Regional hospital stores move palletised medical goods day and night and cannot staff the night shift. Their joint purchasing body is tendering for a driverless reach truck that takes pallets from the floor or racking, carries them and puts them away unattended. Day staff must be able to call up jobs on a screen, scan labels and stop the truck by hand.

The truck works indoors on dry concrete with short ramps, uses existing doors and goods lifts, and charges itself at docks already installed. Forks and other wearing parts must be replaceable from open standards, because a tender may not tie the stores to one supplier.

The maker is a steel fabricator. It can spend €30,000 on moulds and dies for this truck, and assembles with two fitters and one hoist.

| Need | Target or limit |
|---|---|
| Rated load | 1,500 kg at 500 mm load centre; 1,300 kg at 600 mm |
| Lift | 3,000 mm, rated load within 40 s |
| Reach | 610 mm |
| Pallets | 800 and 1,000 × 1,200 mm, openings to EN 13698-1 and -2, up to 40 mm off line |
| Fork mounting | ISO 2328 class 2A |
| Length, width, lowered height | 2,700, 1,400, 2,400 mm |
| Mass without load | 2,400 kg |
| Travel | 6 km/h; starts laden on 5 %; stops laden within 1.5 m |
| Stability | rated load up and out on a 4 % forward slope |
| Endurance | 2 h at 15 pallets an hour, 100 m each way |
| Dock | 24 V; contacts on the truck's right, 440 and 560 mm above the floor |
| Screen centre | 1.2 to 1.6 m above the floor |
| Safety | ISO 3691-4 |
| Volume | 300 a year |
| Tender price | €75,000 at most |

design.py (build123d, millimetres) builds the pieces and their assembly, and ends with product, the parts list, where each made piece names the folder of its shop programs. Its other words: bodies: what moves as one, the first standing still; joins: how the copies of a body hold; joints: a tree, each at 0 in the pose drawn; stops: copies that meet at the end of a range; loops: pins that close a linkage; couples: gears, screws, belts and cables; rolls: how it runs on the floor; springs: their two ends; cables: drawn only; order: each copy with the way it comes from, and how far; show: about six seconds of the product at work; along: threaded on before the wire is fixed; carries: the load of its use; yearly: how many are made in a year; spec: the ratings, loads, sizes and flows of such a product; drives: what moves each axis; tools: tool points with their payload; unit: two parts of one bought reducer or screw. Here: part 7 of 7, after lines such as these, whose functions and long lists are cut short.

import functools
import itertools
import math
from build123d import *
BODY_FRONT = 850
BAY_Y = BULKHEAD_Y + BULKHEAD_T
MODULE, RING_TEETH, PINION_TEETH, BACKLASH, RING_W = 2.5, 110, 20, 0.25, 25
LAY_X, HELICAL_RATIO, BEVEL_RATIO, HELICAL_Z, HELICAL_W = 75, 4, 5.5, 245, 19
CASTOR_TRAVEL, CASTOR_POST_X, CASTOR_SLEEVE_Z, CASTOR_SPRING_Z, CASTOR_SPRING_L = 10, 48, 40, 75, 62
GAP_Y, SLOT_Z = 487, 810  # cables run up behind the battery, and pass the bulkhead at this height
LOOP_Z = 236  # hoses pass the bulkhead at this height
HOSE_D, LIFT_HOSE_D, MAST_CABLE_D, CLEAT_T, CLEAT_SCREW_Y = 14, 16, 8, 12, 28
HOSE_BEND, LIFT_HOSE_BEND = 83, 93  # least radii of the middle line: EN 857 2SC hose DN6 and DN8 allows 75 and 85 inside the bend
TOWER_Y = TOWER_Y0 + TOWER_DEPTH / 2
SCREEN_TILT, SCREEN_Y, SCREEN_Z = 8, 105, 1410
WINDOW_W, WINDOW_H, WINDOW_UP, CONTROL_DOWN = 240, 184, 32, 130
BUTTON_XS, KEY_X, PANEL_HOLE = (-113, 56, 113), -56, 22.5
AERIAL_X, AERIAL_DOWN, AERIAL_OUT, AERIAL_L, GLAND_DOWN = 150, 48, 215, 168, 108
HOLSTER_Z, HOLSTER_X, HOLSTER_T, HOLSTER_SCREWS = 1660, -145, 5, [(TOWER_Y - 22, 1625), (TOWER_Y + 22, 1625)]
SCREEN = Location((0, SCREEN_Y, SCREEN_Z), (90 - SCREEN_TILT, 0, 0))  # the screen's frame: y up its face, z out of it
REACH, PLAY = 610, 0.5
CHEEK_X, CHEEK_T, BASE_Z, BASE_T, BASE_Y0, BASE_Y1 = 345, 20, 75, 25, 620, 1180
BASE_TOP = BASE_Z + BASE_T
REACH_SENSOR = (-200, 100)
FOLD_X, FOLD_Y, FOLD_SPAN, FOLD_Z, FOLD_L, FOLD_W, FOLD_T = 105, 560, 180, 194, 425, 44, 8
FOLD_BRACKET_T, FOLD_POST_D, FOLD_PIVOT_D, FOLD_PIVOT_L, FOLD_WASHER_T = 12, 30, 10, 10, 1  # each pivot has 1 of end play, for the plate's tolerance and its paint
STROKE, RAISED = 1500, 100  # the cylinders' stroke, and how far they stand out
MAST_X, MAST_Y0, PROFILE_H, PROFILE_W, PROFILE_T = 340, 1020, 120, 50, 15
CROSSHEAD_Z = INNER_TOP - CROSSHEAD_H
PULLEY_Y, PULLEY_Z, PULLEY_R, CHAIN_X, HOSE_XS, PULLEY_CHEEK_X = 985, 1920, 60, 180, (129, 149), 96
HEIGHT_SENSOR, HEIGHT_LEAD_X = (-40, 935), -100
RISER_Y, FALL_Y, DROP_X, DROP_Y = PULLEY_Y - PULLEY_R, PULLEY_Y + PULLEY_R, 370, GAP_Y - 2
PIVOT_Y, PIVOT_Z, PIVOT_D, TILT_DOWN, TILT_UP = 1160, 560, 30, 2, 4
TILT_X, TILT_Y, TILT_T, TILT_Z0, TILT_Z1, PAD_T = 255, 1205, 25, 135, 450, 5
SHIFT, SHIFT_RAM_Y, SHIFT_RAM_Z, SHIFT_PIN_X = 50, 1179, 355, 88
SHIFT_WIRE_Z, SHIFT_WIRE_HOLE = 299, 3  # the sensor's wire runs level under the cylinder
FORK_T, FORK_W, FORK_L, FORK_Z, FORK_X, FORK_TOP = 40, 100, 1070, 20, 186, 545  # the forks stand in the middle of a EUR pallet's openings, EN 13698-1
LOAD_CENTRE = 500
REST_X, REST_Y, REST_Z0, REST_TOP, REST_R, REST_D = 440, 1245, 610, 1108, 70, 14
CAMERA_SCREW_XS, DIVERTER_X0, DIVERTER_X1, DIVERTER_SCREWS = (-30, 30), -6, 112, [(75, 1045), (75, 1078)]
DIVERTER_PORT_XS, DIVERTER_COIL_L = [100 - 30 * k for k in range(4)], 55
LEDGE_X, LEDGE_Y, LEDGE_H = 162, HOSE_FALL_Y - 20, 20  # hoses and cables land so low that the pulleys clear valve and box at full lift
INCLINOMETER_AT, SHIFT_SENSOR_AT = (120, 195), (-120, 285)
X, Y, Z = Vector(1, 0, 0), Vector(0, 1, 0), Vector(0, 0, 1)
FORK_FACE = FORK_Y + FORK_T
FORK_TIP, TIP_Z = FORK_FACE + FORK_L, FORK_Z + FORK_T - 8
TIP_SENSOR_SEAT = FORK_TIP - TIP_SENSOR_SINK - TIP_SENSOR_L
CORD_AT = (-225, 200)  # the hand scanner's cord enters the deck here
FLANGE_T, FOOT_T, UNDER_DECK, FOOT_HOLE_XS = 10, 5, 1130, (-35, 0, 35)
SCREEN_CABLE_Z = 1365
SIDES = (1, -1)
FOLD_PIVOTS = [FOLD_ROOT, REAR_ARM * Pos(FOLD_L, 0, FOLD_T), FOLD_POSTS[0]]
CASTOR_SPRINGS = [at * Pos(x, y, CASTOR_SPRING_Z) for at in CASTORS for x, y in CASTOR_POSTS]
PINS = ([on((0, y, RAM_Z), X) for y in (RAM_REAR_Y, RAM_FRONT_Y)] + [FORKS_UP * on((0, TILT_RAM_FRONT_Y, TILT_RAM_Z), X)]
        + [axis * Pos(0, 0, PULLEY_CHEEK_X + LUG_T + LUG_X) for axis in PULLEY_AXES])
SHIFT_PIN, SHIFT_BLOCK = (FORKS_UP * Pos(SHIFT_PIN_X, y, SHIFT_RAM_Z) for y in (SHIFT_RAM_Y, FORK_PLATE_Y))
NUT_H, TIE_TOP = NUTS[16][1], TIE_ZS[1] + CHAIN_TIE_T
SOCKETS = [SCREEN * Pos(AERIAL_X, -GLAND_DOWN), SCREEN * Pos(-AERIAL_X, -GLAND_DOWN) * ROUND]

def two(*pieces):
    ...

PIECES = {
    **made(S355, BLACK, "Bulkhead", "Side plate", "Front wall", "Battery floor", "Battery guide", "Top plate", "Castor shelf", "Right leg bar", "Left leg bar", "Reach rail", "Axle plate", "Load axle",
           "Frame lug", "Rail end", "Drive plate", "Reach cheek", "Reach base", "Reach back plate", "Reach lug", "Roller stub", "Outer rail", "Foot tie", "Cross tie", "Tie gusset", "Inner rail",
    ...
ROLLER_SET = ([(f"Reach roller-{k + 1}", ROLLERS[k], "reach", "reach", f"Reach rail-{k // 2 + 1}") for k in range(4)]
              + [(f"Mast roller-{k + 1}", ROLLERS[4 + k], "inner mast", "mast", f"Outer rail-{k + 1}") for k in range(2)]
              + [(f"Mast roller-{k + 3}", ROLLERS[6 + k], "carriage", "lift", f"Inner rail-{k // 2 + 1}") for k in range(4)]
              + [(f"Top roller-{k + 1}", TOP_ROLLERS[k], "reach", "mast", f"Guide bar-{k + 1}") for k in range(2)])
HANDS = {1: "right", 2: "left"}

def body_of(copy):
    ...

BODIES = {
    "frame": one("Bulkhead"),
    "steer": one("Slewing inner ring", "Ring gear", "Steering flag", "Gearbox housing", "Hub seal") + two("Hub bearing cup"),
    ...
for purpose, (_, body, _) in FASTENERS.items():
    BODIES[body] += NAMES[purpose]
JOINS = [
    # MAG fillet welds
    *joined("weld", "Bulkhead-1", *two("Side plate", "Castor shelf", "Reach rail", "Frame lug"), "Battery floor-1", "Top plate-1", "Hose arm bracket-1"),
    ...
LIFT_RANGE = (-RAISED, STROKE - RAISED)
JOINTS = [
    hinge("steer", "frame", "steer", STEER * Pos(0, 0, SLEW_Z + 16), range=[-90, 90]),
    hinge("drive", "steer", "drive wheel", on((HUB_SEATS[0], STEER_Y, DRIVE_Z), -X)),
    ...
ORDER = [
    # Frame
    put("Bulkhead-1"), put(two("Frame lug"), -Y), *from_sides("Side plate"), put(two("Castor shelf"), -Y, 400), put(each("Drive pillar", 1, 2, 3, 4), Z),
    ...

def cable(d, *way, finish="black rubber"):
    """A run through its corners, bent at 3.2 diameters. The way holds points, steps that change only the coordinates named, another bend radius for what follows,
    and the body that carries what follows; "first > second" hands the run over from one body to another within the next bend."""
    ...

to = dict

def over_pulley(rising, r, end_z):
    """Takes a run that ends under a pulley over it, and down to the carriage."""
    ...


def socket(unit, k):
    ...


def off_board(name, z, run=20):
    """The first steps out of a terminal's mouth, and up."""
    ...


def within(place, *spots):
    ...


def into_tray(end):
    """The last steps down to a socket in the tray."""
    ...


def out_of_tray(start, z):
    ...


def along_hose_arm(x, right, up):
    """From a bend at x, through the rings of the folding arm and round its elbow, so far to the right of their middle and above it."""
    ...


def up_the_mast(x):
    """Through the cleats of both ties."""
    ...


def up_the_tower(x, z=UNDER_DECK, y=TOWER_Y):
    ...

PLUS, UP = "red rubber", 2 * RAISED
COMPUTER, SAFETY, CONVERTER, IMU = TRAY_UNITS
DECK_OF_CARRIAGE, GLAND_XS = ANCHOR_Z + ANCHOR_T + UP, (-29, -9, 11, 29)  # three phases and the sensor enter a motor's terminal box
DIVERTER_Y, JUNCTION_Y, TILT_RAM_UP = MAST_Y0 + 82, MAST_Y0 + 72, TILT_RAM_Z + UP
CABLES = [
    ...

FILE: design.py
    cable(3, *out_of_tray(socket(CONVERTER, 0), UNDER_DECK + 7), *up_the_tower(FOOT_HOLE_XS[0], UNDER_DECK + 7), to(x=5, z=SCREEN_CABLE_Z - 2),
          *within(SCREEN, (5, SCREEN_CABLE_Z - SCREEN_Z - 3, 12), (5, -CONTROL_DOWN, 24), (KEY_X + 9.5, -CONTROL_DOWN, 24))),
    *[cable(3, *within(SCREEN, (side * AERIAL_X, -AERIAL_DOWN, 12), (side * AERIAL_X, -AERIAL_DOWN, 32), (side * 138, -AERIAL_DOWN, 32))) for side in SIDES],
    *[cable(3, *within(SCREEN, (side * AERIAL_X, -GLAND_DOWN, 12), (side * AERIAL_X, -GLAND_DOWN, 32), (side * 130, WINDOW_UP - 104, 32))) for side in SIDES],
    cable(5, *within(SOCKETS[1], (55, 0, -30), (95, 0, -30)), (-275, 128, 1286), (-294, 145, 1258), (-294, 165, 1228), (-275, 185, 1202), (CORD_AT[0] - 2, CORD_AT[1], 1180), to(z=UNDER_DECK), to(x=-165, y=320), to(y=560), *into_tray(socket(COMPUTER, 1))),
    cable(3, (HOLSTER_X, TOWER_Y, HOLSTER_Z - 105), to(z=1260), (CORD_AT[0] + 3, CORD_AT[1], 1185), to(z=UNDER_DECK), to(x=-155, y=320), to(y=560), *into_tray(socket(COMPUTER, 2))),
    # To the mast and over the left pulley; reach and height sensors and their draw wires
    *[over_pulley(cable(MAST_CABLE_D, *start, to(y=DROP_Y), to(x=DROP_X - x), to(z=LOOP_Z), to(x=FOLD_X + 65, y=FOLD_Y - 45 + right, z=LOOP_Z + 17), 250, *along_hose_arm(FOLD_X, right, 12),
                        26, to(y=BODY_FRONT + 24), to(z=330 + 2 * right), *up_the_mast(-x), to(z=TIE_TOP + 20)), HOSE_BEND, DECK_OF_CARRIAGE + LEDGE_H)
      for start, x, right in zip((off_board("carriage", 1083, 27), out_of_tray(socket(COMPUTER, 0), 1074)), HOSE_XS, (1, -9))],

    cable(5, socket(SAFETY, 18), to(y=DROP_Y - 8), to(x=DROP_X + HEIGHT_LEAD_X, y=DROP_Y, z=1044), to(z=LOOP_Z), to(x=FOLD_X + 65, y=FOLD_Y - 36, z=LOOP_Z + 17), 250, *along_hose_arm(FOLD_X, 9, 12),
          26, to(y=BODY_FRONT + 24), to(z=350), *up_the_mast(HEIGHT_LEAD_X), 16, to(z=TIE_TOP + 32), to(x=HEIGHT_SENSOR[0] - 24, y=HEIGHT_SENSOR[1] - 10)),
    cable(5, socket(SAFETY, 14), to(y=GAP_Y + 30), to(x=REACH_SENSOR[0], y=GAP_Y, z=1084), to(z=REACH_SENSOR[1] + 24)),
    cable(1, (REACH_SENSOR[0], BAY_Y + 48, BASE_TOP - 10), "reach", to(y=BASE_Y0), finish="stainless steel"),
    cable(1, "reach", (HEIGHT_SENSOR[0], HEIGHT_SENSOR[1] + 22, TIE_TOP + 48), "inner mast", to(z=CROSSHEAD_Z + RAISED), finish="stainless steel"),
    cable(1, "tilt frame", (SHIFT_SENSOR_AT[0] + 24, SHIFT_RAM_Y, SHIFT_WIRE_Z + UP), "forks", to(x=SHIFT_PIN_X), finish="stainless steel"),
    # On the carriage
    cable(4, "carriage", (-85, MAST_Y0 + 47, DECK_OF_CARRIAGE + 14), to(x=DIVERTER_X0 - DIVERTER_COIL_L)),
    cable(5, "carriage", (-104, JUNCTION_Y, DECK_OF_CARRIAGE + 12), to(y=1132), "tilt frame", to(z=SHIFT_SENSOR_AT[1] + UP), to(y=TILT_Y - 48)),
    cable(5, "carriage", (-94, JUNCTION_Y, DECK_OF_CARRIAGE + 12), to(y=1122), to(z=500), "tilt frame", to(x=108, y=1150), to(z=INCLINOMETER_AT[1] + UP), to(y=TILT_Y - 22)),
    cable(6, "carriage", (-130, JUNCTION_Y, DECK_OF_CARRIAGE + 12), to(y=1142), to(z=730), "forks", to(x=90, y=1150), to(z=775), to(x=0), to(y=REST_Y - 45)),
    *[cable(4, "carriage", (x, JUNCTION_Y, DECK_OF_CARRIAGE + 12), to(y=1138), to(z=312), "forks", to(y=1218), to(z=TIP_Z + UP + drop), to(x=side * FORK_X, z=TIP_Z + UP), to(y=TIP_SENSOR_SEAT))
      for side, x, drop in ((1, -148, 12), (-1, -155, 0))],
]


def raised(mast):
    """The mast at a height."""
    return {"mast": mast, **{f"{hand} {kind} pulley": -side * math.degrees(mast / r) for hand, side in zip(HANDS.values(), SIDES) for kind, r in (("chain", PULLEY_R), ("hose", HOSE_BEND))}}


product = {
    "name": "Driverless reach truck",
    "yearly": 300,
    "pieces": PIECES,
    "bodies": BODIES,
    "joins": JOINS,
    "joints": JOINTS,
    "loops": [{"between": bodies, "at": list(pin.position), "axis": [1, 0, 0]} for bodies, pin in ((["reach rod", "reach"], PINS[1]), (["tilt rod", "tilt frame"], PINS[2]))]
             + [{"between": bodies, "at": list(at), "axis": [0, 0, 1]} for bodies, at in ((["front hose arm", "reach"], FOLD_PIVOTS[2].position + Z * FOLD_PIVOT_L / 2), (["shift rod", "forks"], SHIFT_PIN.position))],
    "springs": [{"copy": f"Castor spring-{k + 1}", "from": [f"{HANDS[k // 2 + 1]} castor axle", list(at.position)], "to": [f"{HANDS[k // 2 + 1]} castor", list(at.position + Z * CASTOR_SPRING_L)]}
                for k, at in enumerate(CASTOR_SPRINGS)],
    "couples": [
        {"follows": "steering pinion", "drive": "steer", "ratio": -RING_TEETH / PINION_TEETH, "between": ["Steering pinion-1", "Ring gear-1"]},
        {"follows": "lay shaft", "drive": "drive", "ratio": BEVEL_RATIO, "between": ["Gearbox lay shaft-1", "Gearbox output-1"], "unit": True},
        {"follows": "traction rotor", "drive": "lay shaft", "ratio": -HELICAL_RATIO, "between": ["Gearbox pinion-1", "Gearbox lay shaft-1"], "unit": True},
        {"follows": "lift", "drive": "mast", "ratio": 1, "cable": True},
        *[{"follows": body_of(ring), "drive": joint, "between": [ring, track], "friction": True} for ring, _, _, joint, track in ROLLER_SET],
    ],
    "stops": [
        {"joint": "reach", "at": 0, "between": ["Reach back plate-1", "Buffer-3"]},
        {"joint": "reach", "at": REACH, "between": ["Reach roller-2", "Buffer-1"]},
        *[{"joint": "mast", "at": end, "between": ["Lift plunger-1", "Lift barrel-1"]} for end in LIFT_RANGE],
        *[{"joint": f"{hand} castor travel", "at": way * CASTOR_TRAVEL, "between": [f"Castor axle-{k}", f"Castor fork-{k}"]} for k, hand in HANDS.items() for way in SIDES],
    ],
    # Lift: rated at 155 bar, tilt and side shift at 140, peak at the relief's 170; reach at 80 and 90 bar on the rod side.
    # Only the wheel has a friction brake, 25 N m x 22 or 4.8 kN, 13% of the laden weight. With the load reached out the tyre passes 1.7 kN (friction 0.5), which ends the creep of 0.3 m/s in 0.1 m.
    "drives": [
        {"joint": "drive", "by": ["Traction stator-1", "Traction rotor-1"], "rated": 130, "peak": 380, "speed": 830, "brake": True, "with": "steer"},
        {"joint": "steer", "by": ["Steering gearmotor-1", "Steering shaft-1"], "rated": 250, "peak": 500, "speed": 60},
        {"joint": "reach", "by": ["Reach barrel-1", "Reach rod-1"], "rated": 10000, "peak": 11300, "speed": 80, "brake": True},
        {"joint": "mast", "by": ["Lift barrel-1", "Lift plunger-1"], "rated": 39000, "peak": 42700, "speed": 72, "brake": True},  # both cylinders together
        {"joint": "tilt", "by": ["Tilt barrel-1", "Tilt rod-1"], "rated": 13700, "peak": 16600, "speed": 2, "brake": True},
        {"joint": "side shift", "by": ["Shift barrel-1", "Shift rod-1"], "rated": 13200, "peak": 16000, "speed": 50, "brake": True},
    ],
    "tools": [{"on": "Fork-1", "at": [0, FORK_FACE + LOAD_CENTRE, FORK_Z + FORK_T + 2 * RAISED], "payload_kg": 1500}],
    "rolls": {"along": [0, 1, 0], "driven_by": "drive",
              "wheels": [["drive", "Drive tyre-1"], *[[f"{hand} wheel", f"Load tyre-{k}"] for k, hand in HANDS.items()], *[[f"{hand} castor wheel", f"Castor wheel-{k}"] for k, hand in HANDS.items()]]},
    "carries": [{"on": two("Fork"), "newtons": 14715}],
    "cables": CABLES,
    "order": ORDER,
    "show": [
        {"move": {"steer": 60}, "seconds": 0.6},
        {"move": {"steer": 0}, "seconds": 0.6},
        {"move": {"drive": 300, **raised(1300)}, "seconds": 1.6},
        {"move": {"reach": REACH, "side shift": SHIFT, "tilt": -TILT_DOWN}, "seconds": 1.1},
        {"move": {**raised(LIFT_RANGE[1]), "tilt": TILT_UP, "side shift": 0}, "seconds": 0.6},
        {"move": {"reach": 0}, "seconds": 0.9},
        {"move": {"drive": 0, **raised(0), "tilt": 0}, "seconds": 1.4},
    ],
    "spec": {"grams": 2150000, "volts": 24, "watts": 4900, "size": [1265, 2430, None]},
}
